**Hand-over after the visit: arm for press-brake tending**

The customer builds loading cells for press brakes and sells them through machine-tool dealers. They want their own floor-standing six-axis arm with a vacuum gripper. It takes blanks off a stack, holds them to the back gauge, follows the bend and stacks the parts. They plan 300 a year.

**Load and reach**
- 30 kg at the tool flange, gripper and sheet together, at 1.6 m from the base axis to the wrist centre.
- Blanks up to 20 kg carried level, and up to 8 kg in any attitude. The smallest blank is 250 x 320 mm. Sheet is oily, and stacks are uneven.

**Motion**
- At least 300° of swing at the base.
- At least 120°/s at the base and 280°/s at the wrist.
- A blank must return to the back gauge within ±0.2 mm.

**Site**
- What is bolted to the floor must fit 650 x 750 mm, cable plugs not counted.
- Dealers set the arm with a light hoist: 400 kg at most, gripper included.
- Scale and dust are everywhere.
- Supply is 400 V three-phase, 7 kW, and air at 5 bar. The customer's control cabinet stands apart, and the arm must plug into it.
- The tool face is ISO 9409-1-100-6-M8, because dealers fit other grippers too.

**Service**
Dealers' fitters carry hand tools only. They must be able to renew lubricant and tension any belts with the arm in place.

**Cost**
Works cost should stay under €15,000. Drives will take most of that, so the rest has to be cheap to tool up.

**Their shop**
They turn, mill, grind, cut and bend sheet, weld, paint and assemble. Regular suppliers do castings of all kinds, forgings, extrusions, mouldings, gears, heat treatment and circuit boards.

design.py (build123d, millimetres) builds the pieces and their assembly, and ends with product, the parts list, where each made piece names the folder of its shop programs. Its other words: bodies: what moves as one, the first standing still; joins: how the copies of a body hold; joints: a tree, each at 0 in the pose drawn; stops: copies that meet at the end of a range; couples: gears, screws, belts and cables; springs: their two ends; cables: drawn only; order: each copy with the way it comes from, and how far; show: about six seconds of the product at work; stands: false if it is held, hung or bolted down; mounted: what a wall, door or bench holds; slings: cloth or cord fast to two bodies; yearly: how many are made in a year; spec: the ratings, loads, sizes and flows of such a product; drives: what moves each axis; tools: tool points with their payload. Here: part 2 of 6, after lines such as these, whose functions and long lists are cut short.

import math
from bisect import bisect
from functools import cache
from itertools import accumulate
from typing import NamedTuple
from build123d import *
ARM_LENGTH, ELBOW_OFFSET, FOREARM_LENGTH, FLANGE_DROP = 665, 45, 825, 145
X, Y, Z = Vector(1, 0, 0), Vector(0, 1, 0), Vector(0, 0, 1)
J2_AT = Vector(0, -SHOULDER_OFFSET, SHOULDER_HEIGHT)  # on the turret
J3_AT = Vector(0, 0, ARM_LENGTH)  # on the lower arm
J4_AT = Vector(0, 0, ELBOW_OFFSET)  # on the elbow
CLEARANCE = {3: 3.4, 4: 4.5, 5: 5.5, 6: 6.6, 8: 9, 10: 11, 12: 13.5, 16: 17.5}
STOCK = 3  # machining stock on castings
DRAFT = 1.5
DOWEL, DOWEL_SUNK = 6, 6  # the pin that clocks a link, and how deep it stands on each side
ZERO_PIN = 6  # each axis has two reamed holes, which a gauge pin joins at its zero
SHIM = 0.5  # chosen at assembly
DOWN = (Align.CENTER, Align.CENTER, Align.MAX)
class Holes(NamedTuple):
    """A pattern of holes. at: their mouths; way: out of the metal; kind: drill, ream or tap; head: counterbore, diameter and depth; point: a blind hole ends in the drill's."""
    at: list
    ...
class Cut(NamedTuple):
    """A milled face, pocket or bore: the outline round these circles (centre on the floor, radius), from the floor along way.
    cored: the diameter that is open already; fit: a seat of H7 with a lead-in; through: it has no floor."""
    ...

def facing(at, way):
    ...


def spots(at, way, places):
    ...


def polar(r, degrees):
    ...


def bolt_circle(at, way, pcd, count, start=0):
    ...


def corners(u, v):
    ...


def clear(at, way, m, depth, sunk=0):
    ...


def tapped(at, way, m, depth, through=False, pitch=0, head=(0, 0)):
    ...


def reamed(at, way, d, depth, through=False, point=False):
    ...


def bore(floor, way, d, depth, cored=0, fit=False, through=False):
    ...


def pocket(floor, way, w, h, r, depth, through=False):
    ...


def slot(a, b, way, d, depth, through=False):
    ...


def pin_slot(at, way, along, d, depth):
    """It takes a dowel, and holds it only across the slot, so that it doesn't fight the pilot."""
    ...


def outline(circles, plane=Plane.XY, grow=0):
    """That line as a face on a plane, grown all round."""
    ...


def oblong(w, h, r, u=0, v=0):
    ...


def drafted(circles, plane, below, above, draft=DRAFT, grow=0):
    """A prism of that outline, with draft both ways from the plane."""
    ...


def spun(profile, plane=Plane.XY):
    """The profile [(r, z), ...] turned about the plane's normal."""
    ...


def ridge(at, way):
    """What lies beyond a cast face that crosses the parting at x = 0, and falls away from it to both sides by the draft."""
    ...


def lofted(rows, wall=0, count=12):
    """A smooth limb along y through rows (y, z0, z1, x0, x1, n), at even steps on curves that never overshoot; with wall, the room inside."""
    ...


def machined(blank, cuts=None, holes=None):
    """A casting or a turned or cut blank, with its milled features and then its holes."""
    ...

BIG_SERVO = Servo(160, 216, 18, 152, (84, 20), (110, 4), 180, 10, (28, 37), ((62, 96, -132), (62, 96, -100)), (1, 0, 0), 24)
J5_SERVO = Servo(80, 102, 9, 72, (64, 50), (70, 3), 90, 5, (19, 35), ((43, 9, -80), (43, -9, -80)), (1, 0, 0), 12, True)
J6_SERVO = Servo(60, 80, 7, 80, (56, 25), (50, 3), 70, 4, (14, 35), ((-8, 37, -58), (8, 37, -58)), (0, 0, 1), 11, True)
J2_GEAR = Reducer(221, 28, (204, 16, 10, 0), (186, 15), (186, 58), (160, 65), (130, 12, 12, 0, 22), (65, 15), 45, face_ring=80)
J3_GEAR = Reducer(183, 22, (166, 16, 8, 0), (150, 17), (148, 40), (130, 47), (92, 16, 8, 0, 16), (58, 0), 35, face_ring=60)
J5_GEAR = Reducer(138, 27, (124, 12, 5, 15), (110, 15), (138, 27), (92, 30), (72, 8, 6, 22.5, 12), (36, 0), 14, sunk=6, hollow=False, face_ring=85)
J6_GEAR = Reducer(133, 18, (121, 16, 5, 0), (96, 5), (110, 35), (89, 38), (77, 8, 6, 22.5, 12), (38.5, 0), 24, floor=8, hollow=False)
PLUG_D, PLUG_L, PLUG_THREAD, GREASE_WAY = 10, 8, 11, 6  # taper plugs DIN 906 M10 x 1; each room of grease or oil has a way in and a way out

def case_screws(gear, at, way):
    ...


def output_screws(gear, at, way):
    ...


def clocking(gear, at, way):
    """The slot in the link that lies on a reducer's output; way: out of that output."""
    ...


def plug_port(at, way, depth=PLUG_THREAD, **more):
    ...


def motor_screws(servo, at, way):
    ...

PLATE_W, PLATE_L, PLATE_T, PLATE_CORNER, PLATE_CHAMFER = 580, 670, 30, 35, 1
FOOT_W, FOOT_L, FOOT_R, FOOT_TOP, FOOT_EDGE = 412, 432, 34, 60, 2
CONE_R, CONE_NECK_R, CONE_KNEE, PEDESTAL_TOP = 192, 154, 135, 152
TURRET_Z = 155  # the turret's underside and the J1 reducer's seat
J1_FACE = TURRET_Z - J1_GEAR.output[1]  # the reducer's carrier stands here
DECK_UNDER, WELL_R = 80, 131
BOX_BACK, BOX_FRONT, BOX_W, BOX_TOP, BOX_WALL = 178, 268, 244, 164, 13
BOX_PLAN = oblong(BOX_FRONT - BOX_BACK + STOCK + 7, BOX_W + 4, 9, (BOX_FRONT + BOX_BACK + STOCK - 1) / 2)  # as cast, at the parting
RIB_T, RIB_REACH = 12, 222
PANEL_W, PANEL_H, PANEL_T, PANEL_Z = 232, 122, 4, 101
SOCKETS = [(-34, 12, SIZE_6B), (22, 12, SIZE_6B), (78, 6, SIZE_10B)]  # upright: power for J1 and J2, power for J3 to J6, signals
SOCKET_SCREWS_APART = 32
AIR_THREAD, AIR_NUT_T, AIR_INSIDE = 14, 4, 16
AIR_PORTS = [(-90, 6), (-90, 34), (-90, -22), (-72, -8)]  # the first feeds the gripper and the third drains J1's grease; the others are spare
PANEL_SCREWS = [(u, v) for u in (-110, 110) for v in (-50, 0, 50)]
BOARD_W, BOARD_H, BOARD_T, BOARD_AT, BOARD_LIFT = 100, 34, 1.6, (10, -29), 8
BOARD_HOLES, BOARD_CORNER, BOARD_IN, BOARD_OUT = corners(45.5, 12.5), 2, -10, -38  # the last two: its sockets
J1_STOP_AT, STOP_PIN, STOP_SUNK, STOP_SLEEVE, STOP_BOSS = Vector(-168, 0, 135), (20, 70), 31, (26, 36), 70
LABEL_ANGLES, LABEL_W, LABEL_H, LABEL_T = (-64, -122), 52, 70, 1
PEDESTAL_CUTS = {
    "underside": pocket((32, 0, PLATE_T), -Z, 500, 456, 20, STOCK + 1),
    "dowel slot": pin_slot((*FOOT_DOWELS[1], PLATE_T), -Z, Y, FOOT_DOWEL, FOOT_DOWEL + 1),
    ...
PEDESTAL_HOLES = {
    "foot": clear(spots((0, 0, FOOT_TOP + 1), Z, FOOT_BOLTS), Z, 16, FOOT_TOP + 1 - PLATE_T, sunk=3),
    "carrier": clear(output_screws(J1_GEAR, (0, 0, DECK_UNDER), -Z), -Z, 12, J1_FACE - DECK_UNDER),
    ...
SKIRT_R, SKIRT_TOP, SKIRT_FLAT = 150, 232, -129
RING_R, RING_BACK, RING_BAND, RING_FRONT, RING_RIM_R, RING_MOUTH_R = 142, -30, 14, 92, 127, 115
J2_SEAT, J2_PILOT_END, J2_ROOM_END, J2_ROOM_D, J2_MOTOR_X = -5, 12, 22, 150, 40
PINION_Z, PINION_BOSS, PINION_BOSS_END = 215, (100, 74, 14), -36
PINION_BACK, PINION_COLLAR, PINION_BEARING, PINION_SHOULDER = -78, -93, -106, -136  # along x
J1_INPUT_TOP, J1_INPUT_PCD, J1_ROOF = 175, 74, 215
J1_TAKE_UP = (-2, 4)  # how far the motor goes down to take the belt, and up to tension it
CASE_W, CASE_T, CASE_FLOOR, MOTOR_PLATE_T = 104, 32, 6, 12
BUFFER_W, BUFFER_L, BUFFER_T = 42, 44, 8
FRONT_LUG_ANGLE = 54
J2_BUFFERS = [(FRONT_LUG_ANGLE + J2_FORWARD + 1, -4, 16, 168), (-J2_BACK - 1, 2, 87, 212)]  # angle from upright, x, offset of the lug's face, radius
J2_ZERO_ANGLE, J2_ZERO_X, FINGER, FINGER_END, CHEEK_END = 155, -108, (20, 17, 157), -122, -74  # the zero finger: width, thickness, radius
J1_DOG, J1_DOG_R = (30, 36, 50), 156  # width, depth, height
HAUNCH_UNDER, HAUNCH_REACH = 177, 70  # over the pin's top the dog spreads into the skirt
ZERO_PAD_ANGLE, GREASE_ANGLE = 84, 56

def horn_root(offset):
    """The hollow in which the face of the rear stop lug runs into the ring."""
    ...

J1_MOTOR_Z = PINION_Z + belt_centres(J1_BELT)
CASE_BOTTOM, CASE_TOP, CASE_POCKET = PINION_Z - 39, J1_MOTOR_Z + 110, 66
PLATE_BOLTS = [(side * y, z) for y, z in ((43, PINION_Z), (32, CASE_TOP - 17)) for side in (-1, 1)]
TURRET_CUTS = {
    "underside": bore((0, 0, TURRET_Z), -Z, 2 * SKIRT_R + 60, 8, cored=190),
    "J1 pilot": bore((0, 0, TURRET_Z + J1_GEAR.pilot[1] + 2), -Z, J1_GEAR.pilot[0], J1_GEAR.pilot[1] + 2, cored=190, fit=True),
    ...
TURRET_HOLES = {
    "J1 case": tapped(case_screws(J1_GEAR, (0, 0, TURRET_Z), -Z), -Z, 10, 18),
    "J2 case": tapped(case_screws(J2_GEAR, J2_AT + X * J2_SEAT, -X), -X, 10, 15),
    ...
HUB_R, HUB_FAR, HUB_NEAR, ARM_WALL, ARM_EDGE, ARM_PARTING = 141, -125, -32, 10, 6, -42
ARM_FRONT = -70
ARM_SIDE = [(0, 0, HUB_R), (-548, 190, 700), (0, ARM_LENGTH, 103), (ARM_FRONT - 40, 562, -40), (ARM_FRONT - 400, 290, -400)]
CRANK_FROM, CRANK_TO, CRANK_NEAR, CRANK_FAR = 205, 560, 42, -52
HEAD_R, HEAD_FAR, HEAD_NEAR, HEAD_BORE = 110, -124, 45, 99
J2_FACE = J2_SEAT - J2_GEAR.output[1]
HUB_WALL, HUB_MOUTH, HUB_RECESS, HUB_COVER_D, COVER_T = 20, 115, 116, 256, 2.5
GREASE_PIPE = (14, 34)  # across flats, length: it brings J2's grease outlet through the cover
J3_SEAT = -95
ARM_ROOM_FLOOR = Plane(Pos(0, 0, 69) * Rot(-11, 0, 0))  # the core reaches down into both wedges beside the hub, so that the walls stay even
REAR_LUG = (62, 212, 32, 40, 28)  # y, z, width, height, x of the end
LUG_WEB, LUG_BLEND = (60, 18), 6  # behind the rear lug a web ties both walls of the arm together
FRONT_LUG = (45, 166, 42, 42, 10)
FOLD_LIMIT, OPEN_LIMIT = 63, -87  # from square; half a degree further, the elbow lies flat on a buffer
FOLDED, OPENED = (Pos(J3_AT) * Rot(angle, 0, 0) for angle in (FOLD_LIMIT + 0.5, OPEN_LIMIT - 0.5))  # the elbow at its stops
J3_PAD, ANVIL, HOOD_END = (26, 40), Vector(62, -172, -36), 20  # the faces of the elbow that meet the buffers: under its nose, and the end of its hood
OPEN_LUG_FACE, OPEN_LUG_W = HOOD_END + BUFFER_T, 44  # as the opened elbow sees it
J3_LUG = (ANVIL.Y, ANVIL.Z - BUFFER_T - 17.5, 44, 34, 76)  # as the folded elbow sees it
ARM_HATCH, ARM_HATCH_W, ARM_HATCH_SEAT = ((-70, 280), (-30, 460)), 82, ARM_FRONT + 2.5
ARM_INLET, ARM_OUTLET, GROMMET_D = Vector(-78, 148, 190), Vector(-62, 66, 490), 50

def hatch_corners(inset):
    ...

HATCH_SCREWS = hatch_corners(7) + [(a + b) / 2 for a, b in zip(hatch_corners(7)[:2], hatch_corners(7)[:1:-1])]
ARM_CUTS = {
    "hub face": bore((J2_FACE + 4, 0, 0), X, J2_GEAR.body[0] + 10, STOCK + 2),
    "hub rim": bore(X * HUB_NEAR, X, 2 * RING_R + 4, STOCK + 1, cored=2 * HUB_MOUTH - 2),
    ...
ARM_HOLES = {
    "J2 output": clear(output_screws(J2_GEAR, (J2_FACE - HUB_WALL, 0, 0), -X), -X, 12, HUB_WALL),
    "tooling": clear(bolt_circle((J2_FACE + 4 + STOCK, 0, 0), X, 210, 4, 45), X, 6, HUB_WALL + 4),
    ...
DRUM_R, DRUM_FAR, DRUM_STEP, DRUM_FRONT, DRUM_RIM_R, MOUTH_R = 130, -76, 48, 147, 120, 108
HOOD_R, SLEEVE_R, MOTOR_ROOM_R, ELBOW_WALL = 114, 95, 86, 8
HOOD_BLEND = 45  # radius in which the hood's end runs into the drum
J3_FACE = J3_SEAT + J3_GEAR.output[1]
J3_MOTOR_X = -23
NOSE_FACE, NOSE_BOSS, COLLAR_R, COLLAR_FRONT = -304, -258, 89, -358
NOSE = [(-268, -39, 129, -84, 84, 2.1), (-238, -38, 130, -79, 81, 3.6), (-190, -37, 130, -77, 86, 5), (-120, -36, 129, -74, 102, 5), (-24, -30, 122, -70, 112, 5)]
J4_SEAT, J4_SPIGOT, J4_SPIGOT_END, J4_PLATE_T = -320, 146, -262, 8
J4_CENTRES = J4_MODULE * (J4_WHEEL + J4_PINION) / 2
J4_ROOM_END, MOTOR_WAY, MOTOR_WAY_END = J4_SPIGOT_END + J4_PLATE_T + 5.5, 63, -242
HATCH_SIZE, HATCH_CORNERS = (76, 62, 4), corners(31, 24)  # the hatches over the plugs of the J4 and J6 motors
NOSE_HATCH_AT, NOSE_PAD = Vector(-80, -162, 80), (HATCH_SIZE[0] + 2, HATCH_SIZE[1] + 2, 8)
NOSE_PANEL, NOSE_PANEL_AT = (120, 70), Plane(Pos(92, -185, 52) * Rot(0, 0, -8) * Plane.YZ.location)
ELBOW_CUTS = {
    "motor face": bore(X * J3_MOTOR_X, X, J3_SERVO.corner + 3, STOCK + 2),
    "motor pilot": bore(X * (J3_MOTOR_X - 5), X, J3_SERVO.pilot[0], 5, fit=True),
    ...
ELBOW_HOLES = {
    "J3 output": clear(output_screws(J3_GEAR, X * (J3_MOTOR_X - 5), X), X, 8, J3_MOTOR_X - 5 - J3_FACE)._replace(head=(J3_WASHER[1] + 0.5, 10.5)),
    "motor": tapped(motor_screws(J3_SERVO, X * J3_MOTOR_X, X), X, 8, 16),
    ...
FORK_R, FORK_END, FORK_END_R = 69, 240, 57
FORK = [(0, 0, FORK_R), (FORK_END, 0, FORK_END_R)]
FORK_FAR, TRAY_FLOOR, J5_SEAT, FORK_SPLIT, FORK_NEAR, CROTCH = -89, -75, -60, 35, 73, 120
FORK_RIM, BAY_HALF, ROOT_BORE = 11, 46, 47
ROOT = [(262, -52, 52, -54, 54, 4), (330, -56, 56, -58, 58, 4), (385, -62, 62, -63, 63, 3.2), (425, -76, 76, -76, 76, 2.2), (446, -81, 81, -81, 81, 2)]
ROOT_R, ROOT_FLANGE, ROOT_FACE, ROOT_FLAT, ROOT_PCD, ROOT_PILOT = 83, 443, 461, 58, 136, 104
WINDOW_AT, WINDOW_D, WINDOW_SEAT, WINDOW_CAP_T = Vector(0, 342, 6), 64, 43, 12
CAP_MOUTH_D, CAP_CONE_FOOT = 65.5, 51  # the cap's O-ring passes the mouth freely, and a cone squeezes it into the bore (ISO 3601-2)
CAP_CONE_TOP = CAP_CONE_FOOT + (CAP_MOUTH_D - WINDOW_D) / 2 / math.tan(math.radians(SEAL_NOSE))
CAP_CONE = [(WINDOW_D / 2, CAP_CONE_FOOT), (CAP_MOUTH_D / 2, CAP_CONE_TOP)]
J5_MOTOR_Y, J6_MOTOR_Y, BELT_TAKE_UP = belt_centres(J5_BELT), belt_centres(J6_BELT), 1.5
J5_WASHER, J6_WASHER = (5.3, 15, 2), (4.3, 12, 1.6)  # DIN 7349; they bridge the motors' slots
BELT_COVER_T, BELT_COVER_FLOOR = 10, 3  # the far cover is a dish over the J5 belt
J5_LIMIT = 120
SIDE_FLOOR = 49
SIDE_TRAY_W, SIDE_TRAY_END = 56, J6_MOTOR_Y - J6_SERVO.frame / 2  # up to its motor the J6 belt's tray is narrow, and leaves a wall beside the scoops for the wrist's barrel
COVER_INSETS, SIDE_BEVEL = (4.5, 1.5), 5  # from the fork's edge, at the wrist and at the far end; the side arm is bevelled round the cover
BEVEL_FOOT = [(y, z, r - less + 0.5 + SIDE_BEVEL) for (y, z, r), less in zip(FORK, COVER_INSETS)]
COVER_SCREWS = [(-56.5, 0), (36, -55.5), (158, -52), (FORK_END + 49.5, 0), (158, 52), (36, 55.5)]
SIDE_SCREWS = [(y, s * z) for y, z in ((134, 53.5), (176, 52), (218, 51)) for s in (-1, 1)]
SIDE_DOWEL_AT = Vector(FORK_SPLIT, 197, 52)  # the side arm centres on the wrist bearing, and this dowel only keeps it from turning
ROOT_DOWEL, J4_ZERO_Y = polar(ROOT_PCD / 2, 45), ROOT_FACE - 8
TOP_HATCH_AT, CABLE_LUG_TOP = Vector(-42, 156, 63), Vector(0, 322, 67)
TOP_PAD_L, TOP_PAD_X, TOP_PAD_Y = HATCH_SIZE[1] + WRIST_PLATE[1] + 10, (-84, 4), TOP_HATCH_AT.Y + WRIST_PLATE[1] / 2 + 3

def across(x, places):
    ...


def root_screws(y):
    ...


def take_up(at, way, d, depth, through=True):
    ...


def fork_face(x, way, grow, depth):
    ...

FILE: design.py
FOREARM_CUTS = {
    "split face": fork_face(FORK_SPLIT, X, 1, 32),
    "J5 seat": bore(X * J5_SEAT, X, 2 * FORK_R + 6, STOCK + 1),
    "J5 pilot": bore(X * (J5_SEAT - J5_GEAR.pilot[1] - 1), X, J5_GEAR.pilot[0], J5_GEAR.pilot[1] + 1, fit=True),
    "motor face": pocket((J5_SEAT, J5_MOTOR_Y, 0), X, 84, 83, 17, STOCK + 1),
    "near cap seat": bore(WINDOW_AT + X * WINDOW_SEAT, X, WINDOW_D, 22),
    "near cap mouth": bore(WINDOW_AT + X * CAP_CONE_TOP, X, CAP_MOUTH_D, 12, cored=WINDOW_D),
    "near window": bore(WINDOW_AT + X * 26, X, WINDOW_D - 6, WINDOW_SEAT - 26, through=True),
    "cover face": fork_face(FORK_FAR, -X, 3, STOCK + 1),
    "belt tray": Cut([(X * TRAY_FLOOR, FORK_R - FORK_RIM - 8), (Vector(TRAY_FLOOR, FORK_END, 0), FORK_END_R - FORK_RIM)], -X, TRAY_FLOOR - FORK_FAR),
    "motor slot": take_up(Vector(J5_SEAT, J5_MOTOR_Y, 0), -X, J5_SERVO.pilot[0] + 0.2, J5_SEAT - TRAY_FLOOR),
    **{f"screw slot {k + 1}": take_up(p, -X, CLEARANCE[5], J5_SEAT - TRAY_FLOOR) for k, p in enumerate(motor_screws(J5_SERVO, (J5_SEAT, J5_MOTOR_Y, 0), -X))},
    **{f"washer room {k + 1}": take_up(p, -X, J5_WASHER[1] + 1.5, TRAY_FLOOR - FORK_FAR, False) for k, p in enumerate(motor_screws(J5_SERVO, (TRAY_FLOOR, J5_MOTOR_Y, 0), -X)[::3])},
    "J6 motor room": bore((J5_SEAT + STOCK + 1, J6_MOTOR_Y, 0), -X, 62, J5_SEAT + STOCK + 1 - TRAY_FLOOR, through=True),
    "far cap seat": bore(WINDOW_AT - X * WINDOW_SEAT, -X, WINDOW_D, 22),
    "far window": bore(WINDOW_AT - X * 26, -X, WINDOW_D - 6, WINDOW_SEAT - 26, through=True),
    **{f"screw pocket {k + 1}": pocket(way * ROOT_FLAT + Y * (ROOT_FLANGE - 35), way, *((70, 58) if way.X else (58, 70)), 5.5, 28) for k, way in enumerate((X, -X, Z, -Z))},
    "hatch face": pocket((TOP_HATCH_AT.X, TOP_PAD_Y, TOP_HATCH_AT.Z), Z, 100, TOP_PAD_L + 10, 6, 8),
    "hatch window": pocket(TOP_HATCH_AT + Vector(5, 0, BAY_HALF - 2 - TOP_HATCH_AT.Z), Z, 38, 36, 7, TOP_HATCH_AT.Z - BAY_HALF + 2, through=True),
    "root face": bore(Y * ROOT_FACE, Y, 2 * ROOT_R + 6, STOCK + 3, cored=90),
    "root pilot": bore(Y * (ROOT_FACE - 6), Y, ROOT_PILOT, 6, cored=90, fit=True),
    "clocking": pin_slot((ROOT_DOWEL[0], ROOT_FACE, ROOT_DOWEL[1]), Y, X + Z, DOWEL, DOWEL_SUNK + 0.5)}
FOREARM_HOLES = {
    "J5 case": tapped(case_screws(J5_GEAR, X * J5_SEAT, X), X, 5, 11),
    "side arm": tapped(across(FORK_SPLIT, SIDE_SCREWS), X, 5, 14),
    "dowel": reamed([SIDE_DOWEL_AT], X, DOWEL, DOWEL_SUNK),
    "zero": reamed([Vector(ROOT_R, J4_ZERO_Y, 0)], X, ZERO_PIN, 8),
    "cover": tapped(across(FORK_FAR, COVER_SCREWS), -X, 4, 8),
    "hatch": tapped(spots(TOP_HATCH_AT, Z, HATCH_CORNERS), Z, 4, 7),
    "root": clear(root_screws(ROOT_FACE), Y, 6, ROOT_FACE - ROOT_FLANGE)}
SUPPORT_BEARING, SUPPORT_X = (50, 65, 7), FORK_SPLIT + 2  # 6810
SUPPORT_END = SUPPORT_X + SUPPORT_BEARING[2] + 0.5  # its outer ring slides, so the J5 reducer alone sets the wrist along its axis
SIDE_ARM_CUTS = {
    "split face": fork_face(FORK_SPLIT, -X, 3, STOCK + 1),
    "bearing seat": bore(X * SUPPORT_END, -X, SUPPORT_BEARING[1], SUPPORT_END - FORK_SPLIT, fit=True),
    "dowel slot": pin_slot(SIDE_DOWEL_AT, -X, SIDE_DOWEL_AT - X * FORK_SPLIT, DOWEL, DOWEL_SUNK + 0.5),
    "cover face": fork_face(FORK_NEAR, X, 3, STOCK + 1),
    "belt tray": slot(X * SIDE_FLOOR, (SIDE_FLOOR, SIDE_TRAY_END, 0), X, SIDE_TRAY_W, FORK_NEAR - SIDE_FLOOR),
    "motor tray": slot((SIDE_FLOOR, SIDE_TRAY_END, 0), (SIDE_FLOOR, J5_MOTOR_Y, 0), X, 74, FORK_NEAR - SIDE_FLOOR),
    "pulley room": bore(X * SIDE_FLOOR, X, 104, FORK_NEAR - SIDE_FLOOR, cored=SIDE_TRAY_W),
    "pulley way": bore(X * FORK_SPLIT, X, 60, SIDE_FLOOR - FORK_SPLIT, through=True),
    "J5 motor room": bore((FORK_SPLIT, J5_MOTOR_Y, 0), X, 70, SIDE_FLOOR - FORK_SPLIT, through=True),
    "motor slot": take_up(Vector(FORK_SPLIT, J6_MOTOR_Y, 0), X, J6_SERVO.pilot[0] + 0.2, SIDE_FLOOR - FORK_SPLIT),
    **{f"screw slot {k + 1}": take_up(p, X, CLEARANCE[4] + 0.3, SIDE_FLOOR - FORK_SPLIT) for k, p in enumerate(motor_screws(J6_SERVO, (FORK_SPLIT, J6_MOTOR_Y, 0), X))}}
SIDE_ARM_HOLES = {
    "zero": reamed([Vector(FORK_SPLIT + 8, 0, -FORK_R - 1)], -Z, ZERO_PIN, 9, point=True),
    "screws": clear(across(FORK_NEAR, SIDE_SCREWS), X, 5, FORK_NEAR - FORK_SPLIT, sunk=10),
    "cover": tapped(across(FORK_NEAR, COVER_SCREWS), X, 4, 8)}

# ---------------------------------------------------------------- wrist, about its centre with the flange toward -z
WRIST_FAR, WRIST_NEAR, BARREL_R, BARREL_SHOULDER, J6_SEAT = -32, 34, 66.5, -74.5, -92
J5_FACE = J5_SEAT + J5_GEAR.output[1]
WRIST_WALL, CAP_D, CAP_T, CAP_PILOT, CAP_PCD = -21, 124, 8, 98, 111
MITRE_MODULE, MITRE_TEETH, MITRE_FACE, MITRE_BACK, WRIST_SHAFT_D = 1.25, 30, 8, 30, 12
SMALL_BEARING = (12, 28, 8)  # 6001
SMALL_SEAT, WRIST_SEAL, WRIST_NOSE = SMALL_BEARING[1] / 2, (16, 24, 3), 14  # each shaft has a collar between its bearings, on which a seal runs
WRIST_SEAL_SEAT, WRIST_WAY_R = WRIST_SEAL[2] + 0.5, WRIST_SEAL[1] / 2 - 1
LAND_TOP, CROSS_LAND, J6_LAND = -MITRE_BACK - SMALL_BEARING[2], 7, 43  # between the outer rings; a collar is longer by the end play
MITRE_SHIM, CIRCLIP = (WRIST_SHAFT_D, 18, SHIM), (11.5, 1.1, 1)  # DIN 988; DIN 471: its groove, the groove's width, its thickness
NECK_HALF, NECK_TOP, J6_ZERO_WAY = 67.5, -22, Vector(*polar(1, 101.25))
J6_HOUSING_D, J6_HOUSING_FLANGE, J6_HOUSING_PCD = 36, (66, 7), 54
WRIST_PORTS = [Plane(Rot(0, 0, 11.25) * facing((0, 1 - BARREL_R, -80), -Y).location), Plane(Rot(-60, 0, 0) * Pos(0, 0, FORK_R - 1))]  # the mitre gears' grease
WRIST_CUTS = {
    "near face": pocket((WRIST_NEAR, 0, 2), X, 160, 148, 6, STOCK + 1),
    "cap seat": bore(X * (WRIST_NEAR - CAP_T), X, CAP_D + 0.6, CAP_T, cored=88),
    "cap pilot": bore(X * (WRIST_NEAR - CAP_T - 7), X, CAP_PILOT, 7, cored=88, fit=True),
    "screw seat": bore(X * WRIST_WALL, X, 86, STOCK + 1),
    "far face": pocket((WRIST_FAR, 0, 2), -X, 160, 148, 6, STOCK + 1),
    "J5 pilot": bore(X * J5_FACE, -X, J5_GEAR.output[0], J5_FACE - WRIST_FAR, fit=True),
    "clocking": clocking(J5_GEAR, X * J5_FACE, X),
    "J6 seat": bore(Z * J6_SEAT, -Z, 2 * BARREL_R + 6, STOCK + 3, cored=36),
    "J6 pilot": bore(Z * (J6_SEAT + 5.5), -Z, J6_GEAR.pilot[0], 5.5, cored=36, fit=True),
    "housing room": bore(Z * (J6_SEAT + 13), -Z, J6_HOUSING_FLANGE[0] + 2, 7.5, cored=36),
    "mitre way": bore(Z * -30, -Z, 41, -30 - J6_SEAT - 13, cored=34, through=True)}
WRIST_HOLES = {
    "J5 output": clear(output_screws(J5_GEAR, X * WRIST_WALL, X), X, 6, WRIST_WALL - J5_FACE, sunk=3),
    "cap": tapped(bolt_circle(X * (WRIST_NEAR - CAP_T), X, CAP_PCD, 6, 0), X, 4, 10),
    "J6 case": tapped(case_screws(J6_GEAR, Z * J6_SEAT, -Z), -Z, 5, 9),
    "J5 zero": reamed([Vector(WRIST_NEAR - 16, FORK_R, 0)], Y, ZERO_PIN, 8, point=True),
    "J6 zero": reamed([J6_ZERO_WAY * BARREL_R + Z * (J6_SEAT + 8)], J6_ZERO_WAY, ZERO_PIN, 8, point=True),
    **{f"port {k}": plug_port([p.origin + p.z_dir * 3], p.z_dir, PLUG_THREAD + 2) for k, p in enumerate(WRIST_PORTS)},
    **{f"way {k}": Holes([p.origin], p.z_dir, GREASE_WAY, depth) for k, (p, depth) in enumerate(zip(WRIST_PORTS, (46, 24)))}}

# ---------------------------------------------------------------- tool flange (ISO 9409-1-100-6-M8, five more threads) and gripper
FLANGE_D, FLANGE_TOP, FLANGE_PCD, FLANGE_RECESS, FLANGE_PIN = 125, -128, 100, (63, 6), 8
SPACER_FLANGE, SPACER_OD, SPACER_ID, SPACER_END, SPACER_FOOT, SPACER_PCD = (122, 12), 70, 34, -270, (104, 11), 48
GRIP_W, GRIP_L, GRIP_T = 126, 240, 10
SPACER_SEAT, FOOT_PCD = 3, 88
GRIP_TOP = SPACER_END + SPACER_SEAT - SPACER_FOOT[1]
RAIL, RAIL_WALL, RAIL_X, RAIL_L = 40, 2, 43, 242
BAR_W, BAR_L, BAR_T = 30, 190, 6
BAR_UNDER = GRIP_TOP - GRIP_T - RAIL - BAR_T
CUP_X, CUP_ROWS, CUP_D, CUP_DROP = 78, (-108, -36, 36, 108), 62, 122
CUPS = [(side * CUP_X, y) for side in (1, -1) for y in CUP_ROWS]
STEM_STROKE, STEM_NUT, STEM_HEAD, STEM_COLLAR = 15, 14, 16, -70
DISTRIBUTOR_Y, EJECTOR_Y = 72, -88
CONDUIT_D, CONDUIT_RIB, CONDUIT_WALL = 33, 9, 1.1
CLIP_WAY, CLIP_REACH = Vector(*polar(1, 60)), 8 + CONDUIT_D / 2  # from a clip's foot to the conduit's axis
CLIP_AT, SWITCH_AT = CLIP_WAY * (SPACER_OD / 2 - 1) + Z * -244, Vector(SPACER_OD / 2 - 1, 0, -214)
# The conduit leaves the forearm by its far window and lies in two clips on that side's cover
# The second lies beside the J5 axis, so that J5 draws little on the loop from there to the spacer: its 760 stay slack with J5 at either end and a whole turn of J6 either way
END_CLIP, WRIST_CLIP, CONDUIT_BEND = COVER_SCREWS[3], (34, 0), 46  # the first shares a screw of the cover
COVER_CLIPS, CLIP_FACE = [(END_CLIP, 184), (WRIST_CLIP, 245)], FORK_FAR - BELT_COVER_T  # each with the angle at which the conduit passes
CONDUIT_LOOP = [(-120, 42, -89), (-143, 107, -156), (-203, 151, -233), (-212, 75, -310), (-181, -8, -266), (-89, -8, -239), (-49, 42, -243)]


# ---------------------------------------------------------------- castings: each as a body and its cored room
# Where two forms meet, the corner is sharp in casting and pattern; a foundry would fill it to R3 or more
def label_seat(angle):
    """A flat on the pedestal's cone for a rating plate."""
    lean = math.degrees(math.atan2(CONE_R - CONE_NECK_R, CONE_KNEE - FOOT_TOP))
    return Plane(Rot(0, 0, angle + 90) * Pos(0, -(CONE_R + CONE_NECK_R) / 2 - 1.5, (FOOT_TOP + CONE_KNEE) / 2 + 1) * Rot(90 - lean, 0, 0))


@cache
def pedestal_body():
    under = Plane.XY.offset(PLATE_T - STOCK)
    top = BOX_TOP + STOCK - under.origin.Z
    with BuildPart() as body:
        add(drafted(oblong(FOOT_W, FOOT_L, FOOT_R), under, 0, FOOT_TOP - under.origin.Z))
        fillet(body.edges().group_by(Axis.Z)[-1], FOOT_EDGE)
        add(spun([(0, FOOT_TOP - 1), (CONE_R + 4, FOOT_TOP - 1), (CONE_R - 2, FOOT_TOP + 4), (CONE_NECK_R, CONE_KNEE), (CONE_NECK_R - 2, PEDESTAL_TOP - 2), (CONE_NECK_R - 4, PEDESTAL_TOP), (0, PEDESTAL_TOP)]))
        add(drafted(BOX_PLAN, under, 0, top))  # connector box
        add(drafted(oblong(120, BOX_W - 24, 12, BOX_BACK - 40), under, 0, PEDESTAL_TOP - 4 - under.origin.Z))
        add(drafted(oblong(STOP_BOSS, STOP_BOSS, 20, J1_STOP_AT.X), Plane.XY.offset(FOOT_TOP - 1), 0, J1_STOP_AT.Z + 2 - FOOT_TOP + 1))
        for angle in (45, 135, 225, 315):  # ribs to the corners of the foot
            foot, tip = oblong(RIB_REACH - 130, RIB_T + 3, 3, (RIB_REACH + 130) / 2), oblong(22, RIB_T - 2, 3, 141)
            add(Rot(0, 0, angle) * Solid.make_loft([outline(foot, Plane.XY.offset(FOOT_TOP - 1)).outer_wire(), outline(tip, Plane.XY.offset(CONE_KNEE + 6)).outer_wire()], ruled=True))
        for angle in LABEL_ANGLES:
            add(drafted(oblong(LABEL_W + 16, LABEL_H + 16, 9), label_seat(angle).offset(-8), 0, 8, draft=35))
        add(spun([(0, J1_FACE + 5), (WELL_R - 4, J1_FACE + 5), (WELL_R, J1_FACE + 9), (WELL_R + 1.5, PEDESTAL_TOP + 1), (0, PEDESTAL_TOP + 1)]), mode=Mode.SUBTRACT)  # the reducer's well
    return body.part


@cache
def pedestal_room():
    under = Plane.XY.offset(PLATE_T - STOCK - 1)
    with BuildPart() as room:
        add(spun([(0, under.origin.Z), (180, under.origin.Z), (178, FOOT_TOP - 4), (160, 92), (128, 92), (100, DECK_UNDER - STOCK), (20, DECK_UNDER - STOCK), (20, J1_FACE + 6), (0, J1_FACE + 6)]))
        add(drafted(oblong(BOX_FRONT - BOX_BACK - 2 * BOX_WALL + 4, BOX_W - 2 * BOX_WALL - 6, 10, (BOX_FRONT + BOX_BACK) / 2), under, 0, BOX_TOP - 12 - under.origin.Z, draft=0.5))
        add(drafted(oblong(90, 130, 10, 175), under, 0, 62))  # way of the cables
    return room.part


def make_pedestal():
    return machined(pedestal_body() - pedestal_room(), PEDESTAL_CUTS, PEDESTAL_HOLES)


@cache
def turret_body():
    shoulder = Plane.YZ.shift_origin(J2_AT)
    with BuildPart() as body:
        add(spun([(0, TURRET_Z - 8), (SKIRT_R, TURRET_Z - 8), (SKIRT_R, SKIRT_TOP - 8), (SKIRT_R - 12, SKIRT_TOP + 4), (0, SKIRT_TOP + 4)]))
        add([ridge(Z * (TURRET_Z - 2 * STOCK), -Z), ridge(Z * (SKIRT_TOP + 1), Z)], mode=Mode.SUBTRACT)
        add(drafted(oblong(*PINION_BOSS, 0, PINION_Z), Plane.YZ.offset(PINION_BOSS_END), 100, 0, draft=1, grow=1))
        split(bisect_by=Plane.YZ.offset(SKIRT_FLAT - STOCK))
        add(spun([(0, RING_BACK - STOCK), (RING_R - 2.5, RING_BACK - STOCK), (RING_R - 0.8, RING_BACK + 2), (RING_R, 0), (RING_R - 0.5, RING_BAND), (RING_RIM_R + 1.5, RING_FRONT - 3), (RING_RIM_R - 2, RING_FRONT), (0, RING_FRONT)], shoulder))
        add(drafted([(-118, 232, 14), (-56, 232, 14), (-44, 300, 14), (-135, 300, 14)], Plane.YZ, 27, 62, draft=2))  # neck
        add(drafted(oblong(*J1_DOG[1:], 4, J1_DOG_R, TURRET_Z + J1_DOG[2] / 2 - 2), Plane.YZ, J1_DOG[0] / 2, J1_DOG[0] / 2))  # J1 stop dog
        high = TURRET_Z + J1_DOG[2] - 2 - HAUNCH_UNDER
        haunch = [(-HAUNCH_REACH, 124, 10, 6), (-J1_DOG[0] / 2, 146, 54, 1), (0, 146, 55, 0.4), (J1_DOG[0] / 2, 146, 54, 1), (HAUNCH_REACH, 124, 10, 6)]  # x, its middle and depth along y, and what it loses in height
        add(Solid.make_loft([outline(oblong(deep, high - less, 4, y, HAUNCH_UNDER + high / 2), Plane.YZ.offset(x)).outer_wire() for x, y, deep, less in haunch], ruled=True))
        for angle, x, offset, radius in J2_BUFFERS:
            way, tip, heel, toe = (1, 15, 118, [(offset - 5, 112, 5)]) if angle > 0 else (-1, 25, 10, horn_root(offset))
            lug = [(offset - way * 5, radius + BUFFER_L / 2 - 2, 5), (offset - way * tip, radius + BUFFER_L / 2 - 2, 5), (offset - way * 50, heel, 5), *toe]
            add(Pos(J2_AT) * Rot(angle, 0, 0) * drafted(lug[::way], Plane.YZ, BUFFER_W / 2 - x + 1, BUFFER_W / 2 + x + 4, draft=1))
        cheek = [(9, 177, 5), (-2, 177, 5), (-24, 155, 5), (9, 159, 5)]  # the front lug goes on under the arm's hub, and ends in the zero finger
        add(Pos(J2_AT) * Rot(J2_BUFFERS[0][0], 0, 0) * drafted(cheek, Plane.YZ.offset(CHEEK_END), 0, -CHEEK_END, draft=-1))
        add(Pos(J2_AT) * Rot(J2_ZERO_ANGLE, 0, 0) * drafted(oblong(*FINGER[:2], 4, 0, FINGER[2]), Plane.YZ.offset(FINGER_END), 0, -FINGER_END, draft=-1))
        add(Pos(J2_AT) * Rot(ZERO_PAD_ANGLE, 0, 0) * drafted(oblong(30, 20, 4, 0, RING_R - 10.5), Plane.YZ.offset(RING_BAND + 2), 0, RING_FRONT - RING_BAND - 4, draft=1))
        add(spun([(0, J2_MOTOR_X + STOCK), (RING_MOUTH_R - 6, J2_MOTOR_X + STOCK), (RING_MOUTH_R - 2.5, J2_MOTOR_X + STOCK + 4), (RING_MOUTH_R - 1, RING_FRONT - 2), (RING_MOUTH_R + 2, RING_FRONT + 1), (0, RING_FRONT + 1)], shoulder), mode=Mode.SUBTRACT)  # the motor's recess
    return body.part


@cache
def turret_room():
    with BuildPart() as room:
        add(spun([(0, TURRET_Z - 8), (100, TURRET_Z - 8), (100, J1_ROOF - 8), (94, J1_ROOF - STOCK), (0, J1_ROOF - STOCK)]))
        add(drafted(oblong(170, 60, 12, 0, PINION_Z - 6), Plane.YZ.offset(PINION_BACK + 2), 40, 0, draft=-1), mode=Mode.SUBTRACT)  # boss of the pinion's bearings
    return room.part


def turret_recess():
    mouth, pilot, room, step, floor = J2_GEAR.od / 2, J2_GEAR.pilot[0] / 2 - STOCK, J2_ROOM_D / 2 - STOCK, J2_PILOT_END - STOCK, J2_ROOM_END - STOCK
    return spun([(0, RING_BACK - STOCK - 1), (mouth + 1, RING_BACK - STOCK - 1), (mouth, J2_SEAT - STOCK), (pilot, J2_SEAT - STOCK), (pilot - 1, step), (room, step), (room - 1, floor), (0, floor)], Plane.YZ.shift_origin(J2_AT))


def make_turret():
    return machined(turret_body() - turret_room() - turret_recess(), TURRET_CUTS, TURRET_HOLES)


def shank(wall):
    """The lower arm between hub and head: its side outline, cut to its crank."""
    low, high, bend = -HUB_R - 20, ARM_LENGTH + HEAD_R + 20, 300
    near, far = HUB_NEAR - wall, HUB_FAR + wall
    with BuildPart() as part:
        add(drafted(ARM_SIDE, Plane.YZ.offset(ARM_PARTING), 95, 95, draft=1, grow=-wall))
        with BuildSketch(Plane.XZ) as crank:
            Polygon((far, low), (near, low), (near, CRANK_FROM), (CRANK_NEAR - wall, CRANK_TO), (CRANK_NEAR - wall, high), (CRANK_FAR + wall, high), (CRANK_FAR + wall, CRANK_TO), (far, CRANK_FROM + 30), align=None)
            fillet([v for v in crank.vertices() if low + 1 < v.Y < high - 1], bend)
        extrude(amount=200, both=True, mode=Mode.INTERSECT)
    return part.part


@cache
def lower_arm_body():
    head = Plane.YZ.shift_origin(J3_AT)
    with BuildPart() as body:
        add(shank(0))
        sides = [f for f in body.faces() if abs(f.normal_at().X) > 0.9]
        rims = [e for e in body.edges() if sum(e in f.edges() for f in sides) == 1]
        fillet(rims, ARM_EDGE)
        add(spun([(0, HEAD_FAR), (HEAD_R - 20, HEAD_FAR), (HEAD_R - 8, HEAD_FAR + 12), (HEAD_R, ARM_PARTING), (HEAD_R - 1.7, HEAD_NEAR + STOCK), (0, HEAD_NEAR + STOCK)], head))
        add(spun([(0, HUB_NEAR - 1), (HUB_R - ARM_EDGE, HUB_NEAR - 1), (HUB_R - ARM_EDGE - 1, HUB_NEAR + STOCK), (0, HUB_NEAR + STOCK)], Plane.YZ))  # stock on the rim that runs beside the turret
        for frame, (y, z, w, h, end) in ((Pos(), REAR_LUG), (FOLDED, J3_LUG)):
            add(frame * drafted(oblong(w, h, 4, y, z), Plane.YZ.offset(end), end - ARM_PARTING, 0, draft=-1))
        y, z, w, h, end = REAR_LUG
        fillet([e for e in body.edges() if (p := e.center()).X < HUB_NEAR + 9 and p.X > HUB_NEAR - 1 and abs(p.Y - y) < w / 2 + 2 and abs(p.Z - z) < h / 2 + 2], LUG_BLEND)
        face = OPEN_LUG_FACE + 4
        add(OPENED * drafted([(face, 90, 4), (70, 76, 4), (face + 16, HEAD_R + 24, 4), (face, HEAD_R + 24, 4)], Plane.YZ.offset(ARM_PARTING), OPEN_LUG_W / 2, OPEN_LUG_W / 2, draft=1))  # lug of the opening stop
        add(drafted(oblong(14, 36, 4, ARM_FRONT + 3, 550), Plane.YZ.offset(ARM_PARTING), 4, 16, draft=3))  # rib under the head
        y, z, w, h, end = FRONT_LUG
        add(Rot(FRONT_LUG_ANGLE, 0, 0) * drafted(oblong(w, h, 4, y, z), Plane.YZ.offset(ARM_PARTING), 12, end - ARM_PARTING, draft=1))
        add(Rot(FRONT_LUG_ANGLE, 0, 0) * drafted(oblong(w - 2, h, 4, y, z - h / 2), Plane.YZ.offset(ARM_PARTING), 18, HUB_NEAR - ARM_PARTING - 1, draft=1))  # its root
        add(drafted([(-90, 136, 9)], Plane.YZ.offset(HUB_FAR + 8), 20, 0, draft=3))  # cable lug
    return body.part


@cache
def lower_arm_room():
    with BuildPart() as room:
        add(shank(ARM_WALL))
        split(bisect_by=ARM_ROOM_FLOOR)
        split(bisect_by=Plane.XY.offset(ARM_LENGTH - 70), keep=Keep.BOTTOM)
        for z, r in ((0, HUB_RECESS + 13), (ARM_LENGTH, HEAD_R + 1)):
            add(Solid.make_cylinder(r, 300, facing((-150, 0, z), X)), mode=Mode.SUBTRACT)
        add(drafted(oblong(*LUG_WEB, 8, *REAR_LUG[:2]), Plane.YZ.offset(HUB_FAR), 0, -HUB_FAR, draft=-1), mode=Mode.SUBTRACT)
        add(spun([(0, HUB_FAR - 1), (HUB_RECESS, HUB_FAR - 1), (HUB_RECESS, J2_FACE - HUB_WALL + 2), (HUB_RECESS - 4, J2_FACE - HUB_WALL + 6), (94, J2_FACE - HUB_WALL + 6), (84, J2_FACE - HUB_WALL - STOCK), (0, J2_FACE - HUB_WALL - STOCK)], Plane.YZ))
        add(drafted(oblong(100, 50, 12, 20, HUB_RECESS + 2), Plane.YZ.offset(HUB_FAR + ARM_WALL + 3), 0, 26))  # joins both rooms
        add(Solid.make_cylinder(GROMMET_D / 2 - STOCK, 40, facing(ARM_OUTLET + X * 20, -X)))
    return room.part


@cache
def lower_arm_cup():
    floor = J3_SEAT - J3_GEAR.pilot[1] - 2
    return spun([(0, floor), (60, floor), (J3_GEAR.pilot[0] / 2 - STOCK, floor + 4), (J3_GEAR.pilot[0] / 2 - STOCK, J3_SEAT + STOCK), (J3_GEAR.od / 2 + 1, J3_SEAT + STOCK), (J3_GEAR.od / 2 + 4, J3_SEAT + STOCK + 3),
                 (HEAD_BORE, J3_SEAT + 36), (HEAD_BORE, HEAD_NEAR + STOCK + 1), (0, HEAD_NEAR + STOCK + 1)], Plane.YZ.shift_origin(J3_AT))


def lower_arm_recess():
    return spun([(0, J2_FACE + 4 + STOCK), (HUB_MOUTH - 5, J2_FACE + 4 + STOCK), (HUB_MOUTH - 1, J2_FACE + 11), (HUB_MOUTH, HUB_NEAR + STOCK + 1), (0, HUB_NEAR + STOCK + 1)], Plane.YZ)


def make_lower_arm():
    return machined(lower_arm_body() - lower_arm_room() - lower_arm_cup() - lower_arm_recess(), ARM_CUTS, ARM_HOLES)


def arm_sweep(wall):
    """What the elbow leaves free for the lower arm's head and shank, from folded to stretched.."""
    fold = math.radians(FOLD_LIMIT + 2.5)
    along, off = Vector(-math.sin(fold), -math.cos(fold)), Vector(-math.cos(fold), math.sin(fold)) * (-ARM_FRONT + 2 + wall)
    with BuildPart() as sweep:
        with BuildSketch(Plane.YZ.offset(DRUM_STEP + wall)):
            Circle(HOOD_R + wall)
            Polygon((off.X, off.Y), tuple(off + along * 330)[:2], (-260, -200), (200, -200), (200, 200), (HOOD_END, 200), (HOOD_END, 0), align=None)
        extrude(amount=-200)
        fillet(sweep.edges().filter_by(Axis.Z).sort_by_distance((DRUM_STEP, HOOD_END, DRUM_R))[0], HOOD_BLEND)
    return sweep.part


@cache
def elbow_body():
    stations = [(DRUM_FAR, DRUM_R - 4, (-96, 24, 44)), (0, DRUM_R, (-120, 20, 46)), (DRUM_STEP + 6, DRUM_R - 1.5, (-114, 16, 44)), (DRUM_FRONT, DRUM_RIM_R, (-16, 3, DRUM_RIM_R - 14))]
    with BuildPart() as body:
        add(Solid.make_loft([outline([(0, 0, r), cheek], Plane.YZ.offset(x)).outer_wire() for x, r, cheek in stations], ruled=True))
        add(lofted(NOSE))
        add(drafted(oblong(*NOSE_PANEL, 8), NOSE_PANEL_AT, 14, 0, draft=-40))  # flat of the nose's side, between its creases
        add(drafted(oblong(J3_PAD[1] + 8, 24, 4, ANVIL.Y, ANVIL.Z + 12), Plane.YZ.offset(J3_LUG[4] + 1), J3_LUG[4] + 1, 0, draft=-1))  # anvil
        add(drafted(oblong(*NOSE_PAD, NOSE_HATCH_AT.Y, NOSE_HATCH_AT.Z), Plane.YZ.offset(NOSE_HATCH_AT.X - STOCK), 0, 30, draft=-DRAFT))  # pad of the hatch
        add(spun([(0, NOSE_BOSS), (COLLAR_R - 8, NOSE_BOSS), (COLLAR_R, NOSE_BOSS - 5), (COLLAR_R, NOSE_FACE - 6), (0, NOSE_FACE - 6)], facing(J4_AT, Y)))
        add(ridge(J4_AT + Y * (NOSE_FACE - STOCK - 2), -Y), mode=Mode.SUBTRACT)
    return body.part


@cache
def elbow_gap():
    sleeve = spun([(0, J3_FACE - 3 - STOCK), (SLEEVE_R, J3_FACE - 3 - STOCK), (SLEEVE_R, DRUM_STEP + 1), (0, DRUM_STEP + 1)], Plane.YZ)
    return arm_sweep(0) - sleeve

@cache
def elbow_room():
    with BuildPart() as room:
        add(lofted([(-262, -22, 112, -67, 67, 2.1), *NOSE[1:]], wall=ELBOW_WALL - 1))
        add(drafted(oblong(*NOSE_PANEL, 8), NOSE_PANEL_AT.offset(1 - ELBOW_WALL), 7, 0, draft=-40, grow=-3))  # the wall stays even behind the nose's flat
        add(spun([(0, NOSE_FACE - STOCK - 3), (J4_SPIGOT / 2 - STOCK, NOSE_FACE - STOCK - 3), (J4_SPIGOT / 2 - STOCK, -236), (0, -236)], facing(J4_AT, Y)))
        for size, corner, start, end in ((MOTOR_WAY - 5, 22, NOSE_FACE - 6, MOTOR_WAY_END), (MOTOR_WAY + 1, 9, MOTOR_WAY_END, -100)):  # the J4 motor: its flange's way is cast round, to feed the roof over it, and milled square
            extrude(outline(oblong(size, size, corner, 0, ELBOW_OFFSET + J4_CENTRES), facing(Y * start, -Y)), amount=end - start, dir=Y)
        add(arm_sweep(ELBOW_WALL - 1), mode=Mode.SUBTRACT)
        split(bisect_by=facing(Y * -70, -Y))
        add(spun([(0, J3_MOTOR_X + STOCK), (MOTOR_ROOM_R - 2, J3_MOTOR_X + STOCK), (MOTOR_ROOM_R, J3_MOTOR_X + STOCK + 2), (MOTOR_ROOM_R, DRUM_STEP + 4), (MOTOR_ROOM_R + 6, DRUM_STEP + 10), (MOUTH_R + 4, DRUM_STEP + 10),
                  (MOUTH_R + 8, DRUM_STEP + 16), (MOUTH_R, DRUM_FRONT - 2), (MOUTH_R + 3, DRUM_FRONT + 1), (0, DRUM_FRONT + 1)], Plane.YZ))
    return room.part


def make_elbow_housing():
    return machined(elbow_body() - elbow_gap() - elbow_room(), ELBOW_CUTS, ELBOW_HOLES)


def wrist_sweep():
    """The wrist's barrel at both ends of J5, with room round it; it scoops the inner edges of the fork."""
    barrel = spun([(0, BARREL_SHOULDER + 5), (BARREL_R - 2, BARREL_SHOULDER + 4), (BARREL_R + 2, BARREL_SHOULDER - 1), (BARREL_R + 2, -122), (0, -122)])
    return [Rot(side * (J5_LIMIT + 2) - 90, 0, 0) * barrel for side in (1, -1)]


@cache
def forearm_body():
    with BuildPart() as body:
        add(drafted(FORK, Plane.YZ, STOCK - FORK_FAR, FORK_SPLIT + STOCK, draft=1, grow=1))
        add(lofted(ROOT))
        add(spun([(0, ROOT_FLANGE - 4), (ROOT_R - 5, ROOT_FLANGE - 4), (ROOT_R, ROOT_FLANGE + 1), (ROOT_R, ROOT_FACE + 6), (0, ROOT_FACE + 6)], facing((0, 0, 0), Y)))
        add(ridge(Y * (ROOT_FACE + STOCK + 2), Y), mode=Mode.SUBTRACT)
        add(drafted(oblong(TOP_PAD_L, 22, 4, TOP_PAD_Y, TOP_HATCH_AT.Z - 7.5), Plane.YZ, -TOP_PAD_X[0], TOP_PAD_X[1], draft=1))  # pad of the top hatch and the plate behind it
        add(spun([(0, -17), (9, -17), (8, -1), (1, 0), (0, 0)], facing(CABLE_LUG_TOP, Z)))  # cable lug
    return body.part


@cache
def forearm_gap():
    with BuildPart() as gap:
        with BuildSketch(Plane.XY) as plan:
            with Locations((J5_SEAT + STOCK, CROTCH)):
                Rectangle(120, 220, align=(Align.MIN, Align.MAX))
            fillet(plan.vertices().sort_by_distance((J5_SEAT, CROTCH, 0))[0], 6)
        extrude(amount=100, both=True)
        add(wrist_sweep())
    return gap.part


@cache
def forearm_room():
    with BuildPart() as room:
        bay = [(CROTCH + 16, -BAY_HALF + 9, 9), (J5_MOTOR_Y + 25, -BAY_HALF + 21, 20), (J5_MOTOR_Y + 25, BAY_HALF - 21, 20), (CROTCH + 16, BAY_HALF - 9, 9)]
        extrude(outline(bay, Plane.YZ.offset(J5_SEAT + STOCK)), amount=FORK_SPLIT - J5_SEAT + 1, dir=X)
        extrude(outline(oblong(69, 2 * BAY_HALF - 1, 6, -5.5), facing(Y * 320, -Y)), amount=72, dir=-Y)
        add(spun([(0, 306), (ROOT_BORE - 4, 306), (ROOT_BORE, 312), (ROOT_BORE, ROOT_FACE + STOCK + 3), (0, ROOT_FACE + STOCK + 3)], facing((0, 0, 0), Y)))
    return room.part


def make_forearm():
    lead_in = spun([(0, CAP_CONE_FOOT), *CAP_CONE, (0, CAP_CONE_TOP)], facing(WINDOW_AT, X))
    return machined(forearm_body() - forearm_gap() - forearm_room() - lead_in, FOREARM_CUTS, FOREARM_HOLES)


@cache
def side_arm_body():
    outer = Plane.YZ.offset(FORK_NEAR + STOCK)
    with BuildPart() as body:
        add(drafted(FORK, outer, FORK_NEAR - FORK_SPLIT + 2 * STOCK, 0, draft=1, grow=0.3))
        add(wrist_sweep(), mode=Mode.SUBTRACT)
    return body.part


def make_side_arm():
    with BuildPart() as arm:
        add(side_arm_body())
        add(drafted(BEVEL_FOOT, Plane.YZ.offset(FORK_NEAR - SIDE_BEVEL), 0, SIDE_BEVEL + 1, draft=45) + drafted(BEVEL_FOOT, Plane.YZ.offset(FORK_NEAR - SIDE_BEVEL), 50, 0, draft=0), mode=Mode.INTERSECT)
    return machined(arm.part, SIDE_ARM_CUTS, SIDE_ARM_HOLES)


@cache
def wrist_body():
    far, near = WRIST_FAR - STOCK, WRIST_NEAR + STOCK
    with BuildPart() as body:
        foot = BARREL_SHOULDER - 9
        add(drafted(oblong(2 * NECK_HALF, NECK_TOP - foot, 4, 0, (NECK_TOP + foot) / 2), Plane.YZ, -far - 0.5, near - 0.5, draft=1))  # neck, flat in front and behind
        add(spun([(0, foot), (BARREL_R - 0.5, foot), (BARREL_R + 12, NECK_TOP + 1), (0, NECK_TOP + 1)]), mode=Mode.INTERSECT)  # its corners run out into the barrel
        add(spun([(0, far), (FORK_R - 0.7, far), (FORK_R, 0), (FORK_R - 0.7, near), (0, near)], Plane.YZ))
        add(spun([(0, J6_SEAT - 6), (BARREL_R, J6_SEAT - 6), (BARREL_R, BARREL_SHOULDER - 5.5), (BARREL_R - 4.5, BARREL_SHOULDER), (0, BARREL_SHOULDER + 2)]))
        add(ridge(Z * (J6_SEAT - STOCK - 2), -Z), mode=Mode.SUBTRACT)
    return body.part


@cache
def wrist_room():
    with BuildPart() as room:
        add(spun([(0, WRIST_WALL + STOCK), (42, WRIST_WALL + STOCK), (46, WRIST_WALL + STOCK + 4), (46, WRIST_NEAR + STOCK + 1), (0, WRIST_NEAR + STOCK + 1)], Plane.YZ))
        with Locations(Z * -30):
            Cylinder(17, -J6_SEAT - 30 + STOCK + 3, align=DOWN)
    return room.part


def make_wrist_housing():
    return machined(wrist_body() - wrist_room(), WRIST_CUTS, WRIST_HOLES)


# ---------------------------------------------------------------- plates and covers
PLATE_OUTLINE = [(u * a, v * b, 10) for k, (a, b) in enumerate(corners(1, 1)) for u, v in [(PLATE_W / 2 - 10, PLATE_L / 2 - PLATE_CORNER - 4), (PLATE_W / 2 - PLATE_CORNER - 4, PLATE_L / 2 - 10)][::(1, -1)[k % 2]]]
PANEL = facing((BOX_FRONT, 0, PANEL_Z), X)
PANEL_OUTLINE = oblong(PANEL_W, PANEL_H, 5)
PANEL_WINDOWS = [oblong(35, size[2], 3, u, v) for u, v, size in SOCKETS] + [[(u, v, d / 2)] for d, places in ((CLEARANCE[5], PANEL_SCREWS), (AIR_THREAD + 0.4, AIR_PORTS)) for u, v in places]
PANEL_HOLES = {
    "sockets": tapped([Vector(u + a, v + b, PANEL_T) for u, v, size in SOCKETS for b, a in corners(size[1] / 2, SOCKET_SCREWS_APART / 2)], Z, 4, PANEL_T, through=True),
    "board": tapped([Vector(BOARD_AT[0] + a, BOARD_AT[1] + b, PANEL_T) for a, b in BOARD_HOLES], Z, 3, PANEL_T, through=True)}
SIDE_COVER_OUTLINE = [(y, z, r - less) for (y, z, r), less in zip(FORK, COVER_INSETS)]
SIDE_COVER_WINDOWS = [[(u, v, CLEARANCE[4] / 2)] for u, v in COVER_SCREWS]
BELT_COVER_HOLES = {"screws": clear([Vector(u, v, BELT_COVER_T) for u, v in (*COVER_SCREWS, WRIST_CLIP)], Z, 4, BELT_COVER_T)}
BELT_COVER_CUTS = {"belt room": Cut([(Vector(y, 0, BELT_COVER_T - BELT_COVER_FLOOR), r) for y, r in ((0, 50), (FORK_END, 44))], -Z, BELT_COVER_T - BELT_COVER_FLOOR)}
HATCH = facing((0, ARM_HATCH_SEAT, 0), -Y)
HATCH_OUTLINE = [(p.X, p.Z, 6) for p in hatch_corners(6)]
HATCH_WINDOWS = [[(p.X, p.Z, CLEARANCE[4] / 2)] for p in HATCH_SCREWS]
HUB_COVER_OUTLINE = [(0, 0, HUB_COVER_D / 2)]
HUB_COVER_WINDOWS = [[(0, 0, GREASE_PIPE[0] / 2 + 2)]] + [[(p.Y, -p.Z, CLEARANCE[4] / 2)] for p in ARM_HOLES["hub cover"].at]
TOP_HATCH_OUTLINE = oblong(*HATCH_SIZE[:2], 7)
TOP_HATCH_WINDOWS = [[(u, v, CLEARANCE[4] / 2)] for u, v in HATCH_CORNERS]
ZERO_PLATE, ZERO_PLATE_SCREWS = (72, 18, 4), [(-24, 0), (-2, 0)]
ZERO_PLATE_Z = 38  # its middle, from the nose's face
ZERO_PLATE_OUTLINE = oblong(*ZERO_PLATE[:2], 2)
ZERO_PLATE_WINDOWS = [[(u, v, CLEARANCE[4] / 2)] for u, v in ZERO_PLATE_SCREWS]
ZERO_PLATE_HOLES = {"zero": reamed([Vector(NOSE_FACE + FOREARM_LENGTH - J4_ZERO_Y - ZERO_PLATE_Z, 0, ZERO_PLATE[2])], Z, ZERO_PIN, ZERO_PLATE[2], through=True)}
BAR_OUTLINE = oblong(BAR_L, BAR_W, 12)
BAR_WINDOWS = [[(side * x, 0, d / 2)] for x, d in ((CUP_X, 16.5), (RAIL_X, CLEARANCE[6])) for side in (-1, 1)]
GRIP_OUTLINE = oblong(GRIP_W, GRIP_L, 4)
GRIP_WINDOWS = [[(0, 0, 30)]]  # for the spacer's screws
DISTRIBUTOR_SCREWS, EJECTOR_SCREWS = [(-16, 0), (16, 0)], [(-14, -8), (14, -8)]
GRIP_HOLES = {
    "foot": tapped(bolt_circle(Z * GRIP_T, Z, FOOT_PCD, 6, 0), Z, 6, GRIP_T, through=True),
    "rails": tapped([Vector(side * RAIL_X, y, GRIP_T) for y in CUP_ROWS for side in (-1, 1)], Z, 6, GRIP_T, through=True),
    "units": tapped([Vector(u, side * DISTRIBUTOR_Y, GRIP_T) for side in (-1, 1) for u, _ in DISTRIBUTOR_SCREWS] + [Vector(u, EJECTOR_Y + v, GRIP_T) for u, v in EJECTOR_SCREWS], Z, 4, GRIP_T, through=True)}
RAIL_SLEEVE = (6.4, 10, RAIL - RAIL_WALL)  # it keeps the screw from crushing the tube
RAIL_HOLES = {
    "screws": clear([Vector(0, y, RAIL / 2) for y in CUP_ROWS], Z, 6, RAIL),
    "sleeves": Holes([Vector(0, y, RAIL / 2) for y in CUP_ROWS], Z, RAIL_SLEEVE[1] + 0.2, RAIL_WALL)}
J1_PLATE = facing((SKIRT_FLAT - CASE_T - MOTOR_PLATE_T, 0, 0), X)
J1_PLATE_BOTTOM, J1_PLATE_TOP = CASE_BOTTOM - J1_TAKE_UP[0], CASE_TOP - J1_TAKE_UP[1] - 2
J1_PLATE_OUTLINE = [(side * y, z, 10) for side, way in ((1, 1), (-1, -1)) for y, z in [(CASE_W / 2 - 10, J1_PLATE_BOTTOM + 10), (71, J1_MOTOR_Z - 71), (71, J1_MOTOR_Z + 71), (CASE_W / 2 - 10, J1_PLATE_TOP - 10)][::way]]
J1_PLATE_WINDOWS = [[(0, J1_MOTOR_Z, BIG_SERVO.pilot[0] / 2 - 1)]] + [[(y, z - step, CLEARANCE[8] / 2) for step in J1_TAKE_UP] for y, z in PLATE_BOLTS]
J1_PLATE_CUTS = {
    "motor pilot": bore((0, J1_MOTOR_Z, MOTOR_PLATE_T), -Z, BIG_SERVO.pilot[0], MOTOR_PLATE_T, cored=BIG_SERVO.pilot[0] - 2, fit=True, through=True),
    "end screw room": slot(*((0, PINION_Z - step, MOTOR_PLATE_T - 9) for step in J1_TAKE_UP), Z, 32, 9)}
J1_PLATE_HOLES = {
    "motor": tapped(motor_screws(BIG_SERVO, (0, J1_MOTOR_Z, 0), -Z), -Z, 10, MOTOR_PLATE_T, through=True),
    "tension": tapped([Vector(0, J1_PLATE_TOP, MOTOR_PLATE_T / 2)], Y, 6, 22)}
TENSIONER_T, TENSIONER_SCREWS = 8, [(CASE_T / 2, -12), (CASE_T / 2, 12), (-MOTOR_PLATE_T / 2, 0)]  # on top of the belt case, from its outer face; the third draws the motor up
SHELF_AT = (-1, 106)  # the tensioner reaches back, and carries the fixed end of J2's cable loop high above the pedestal
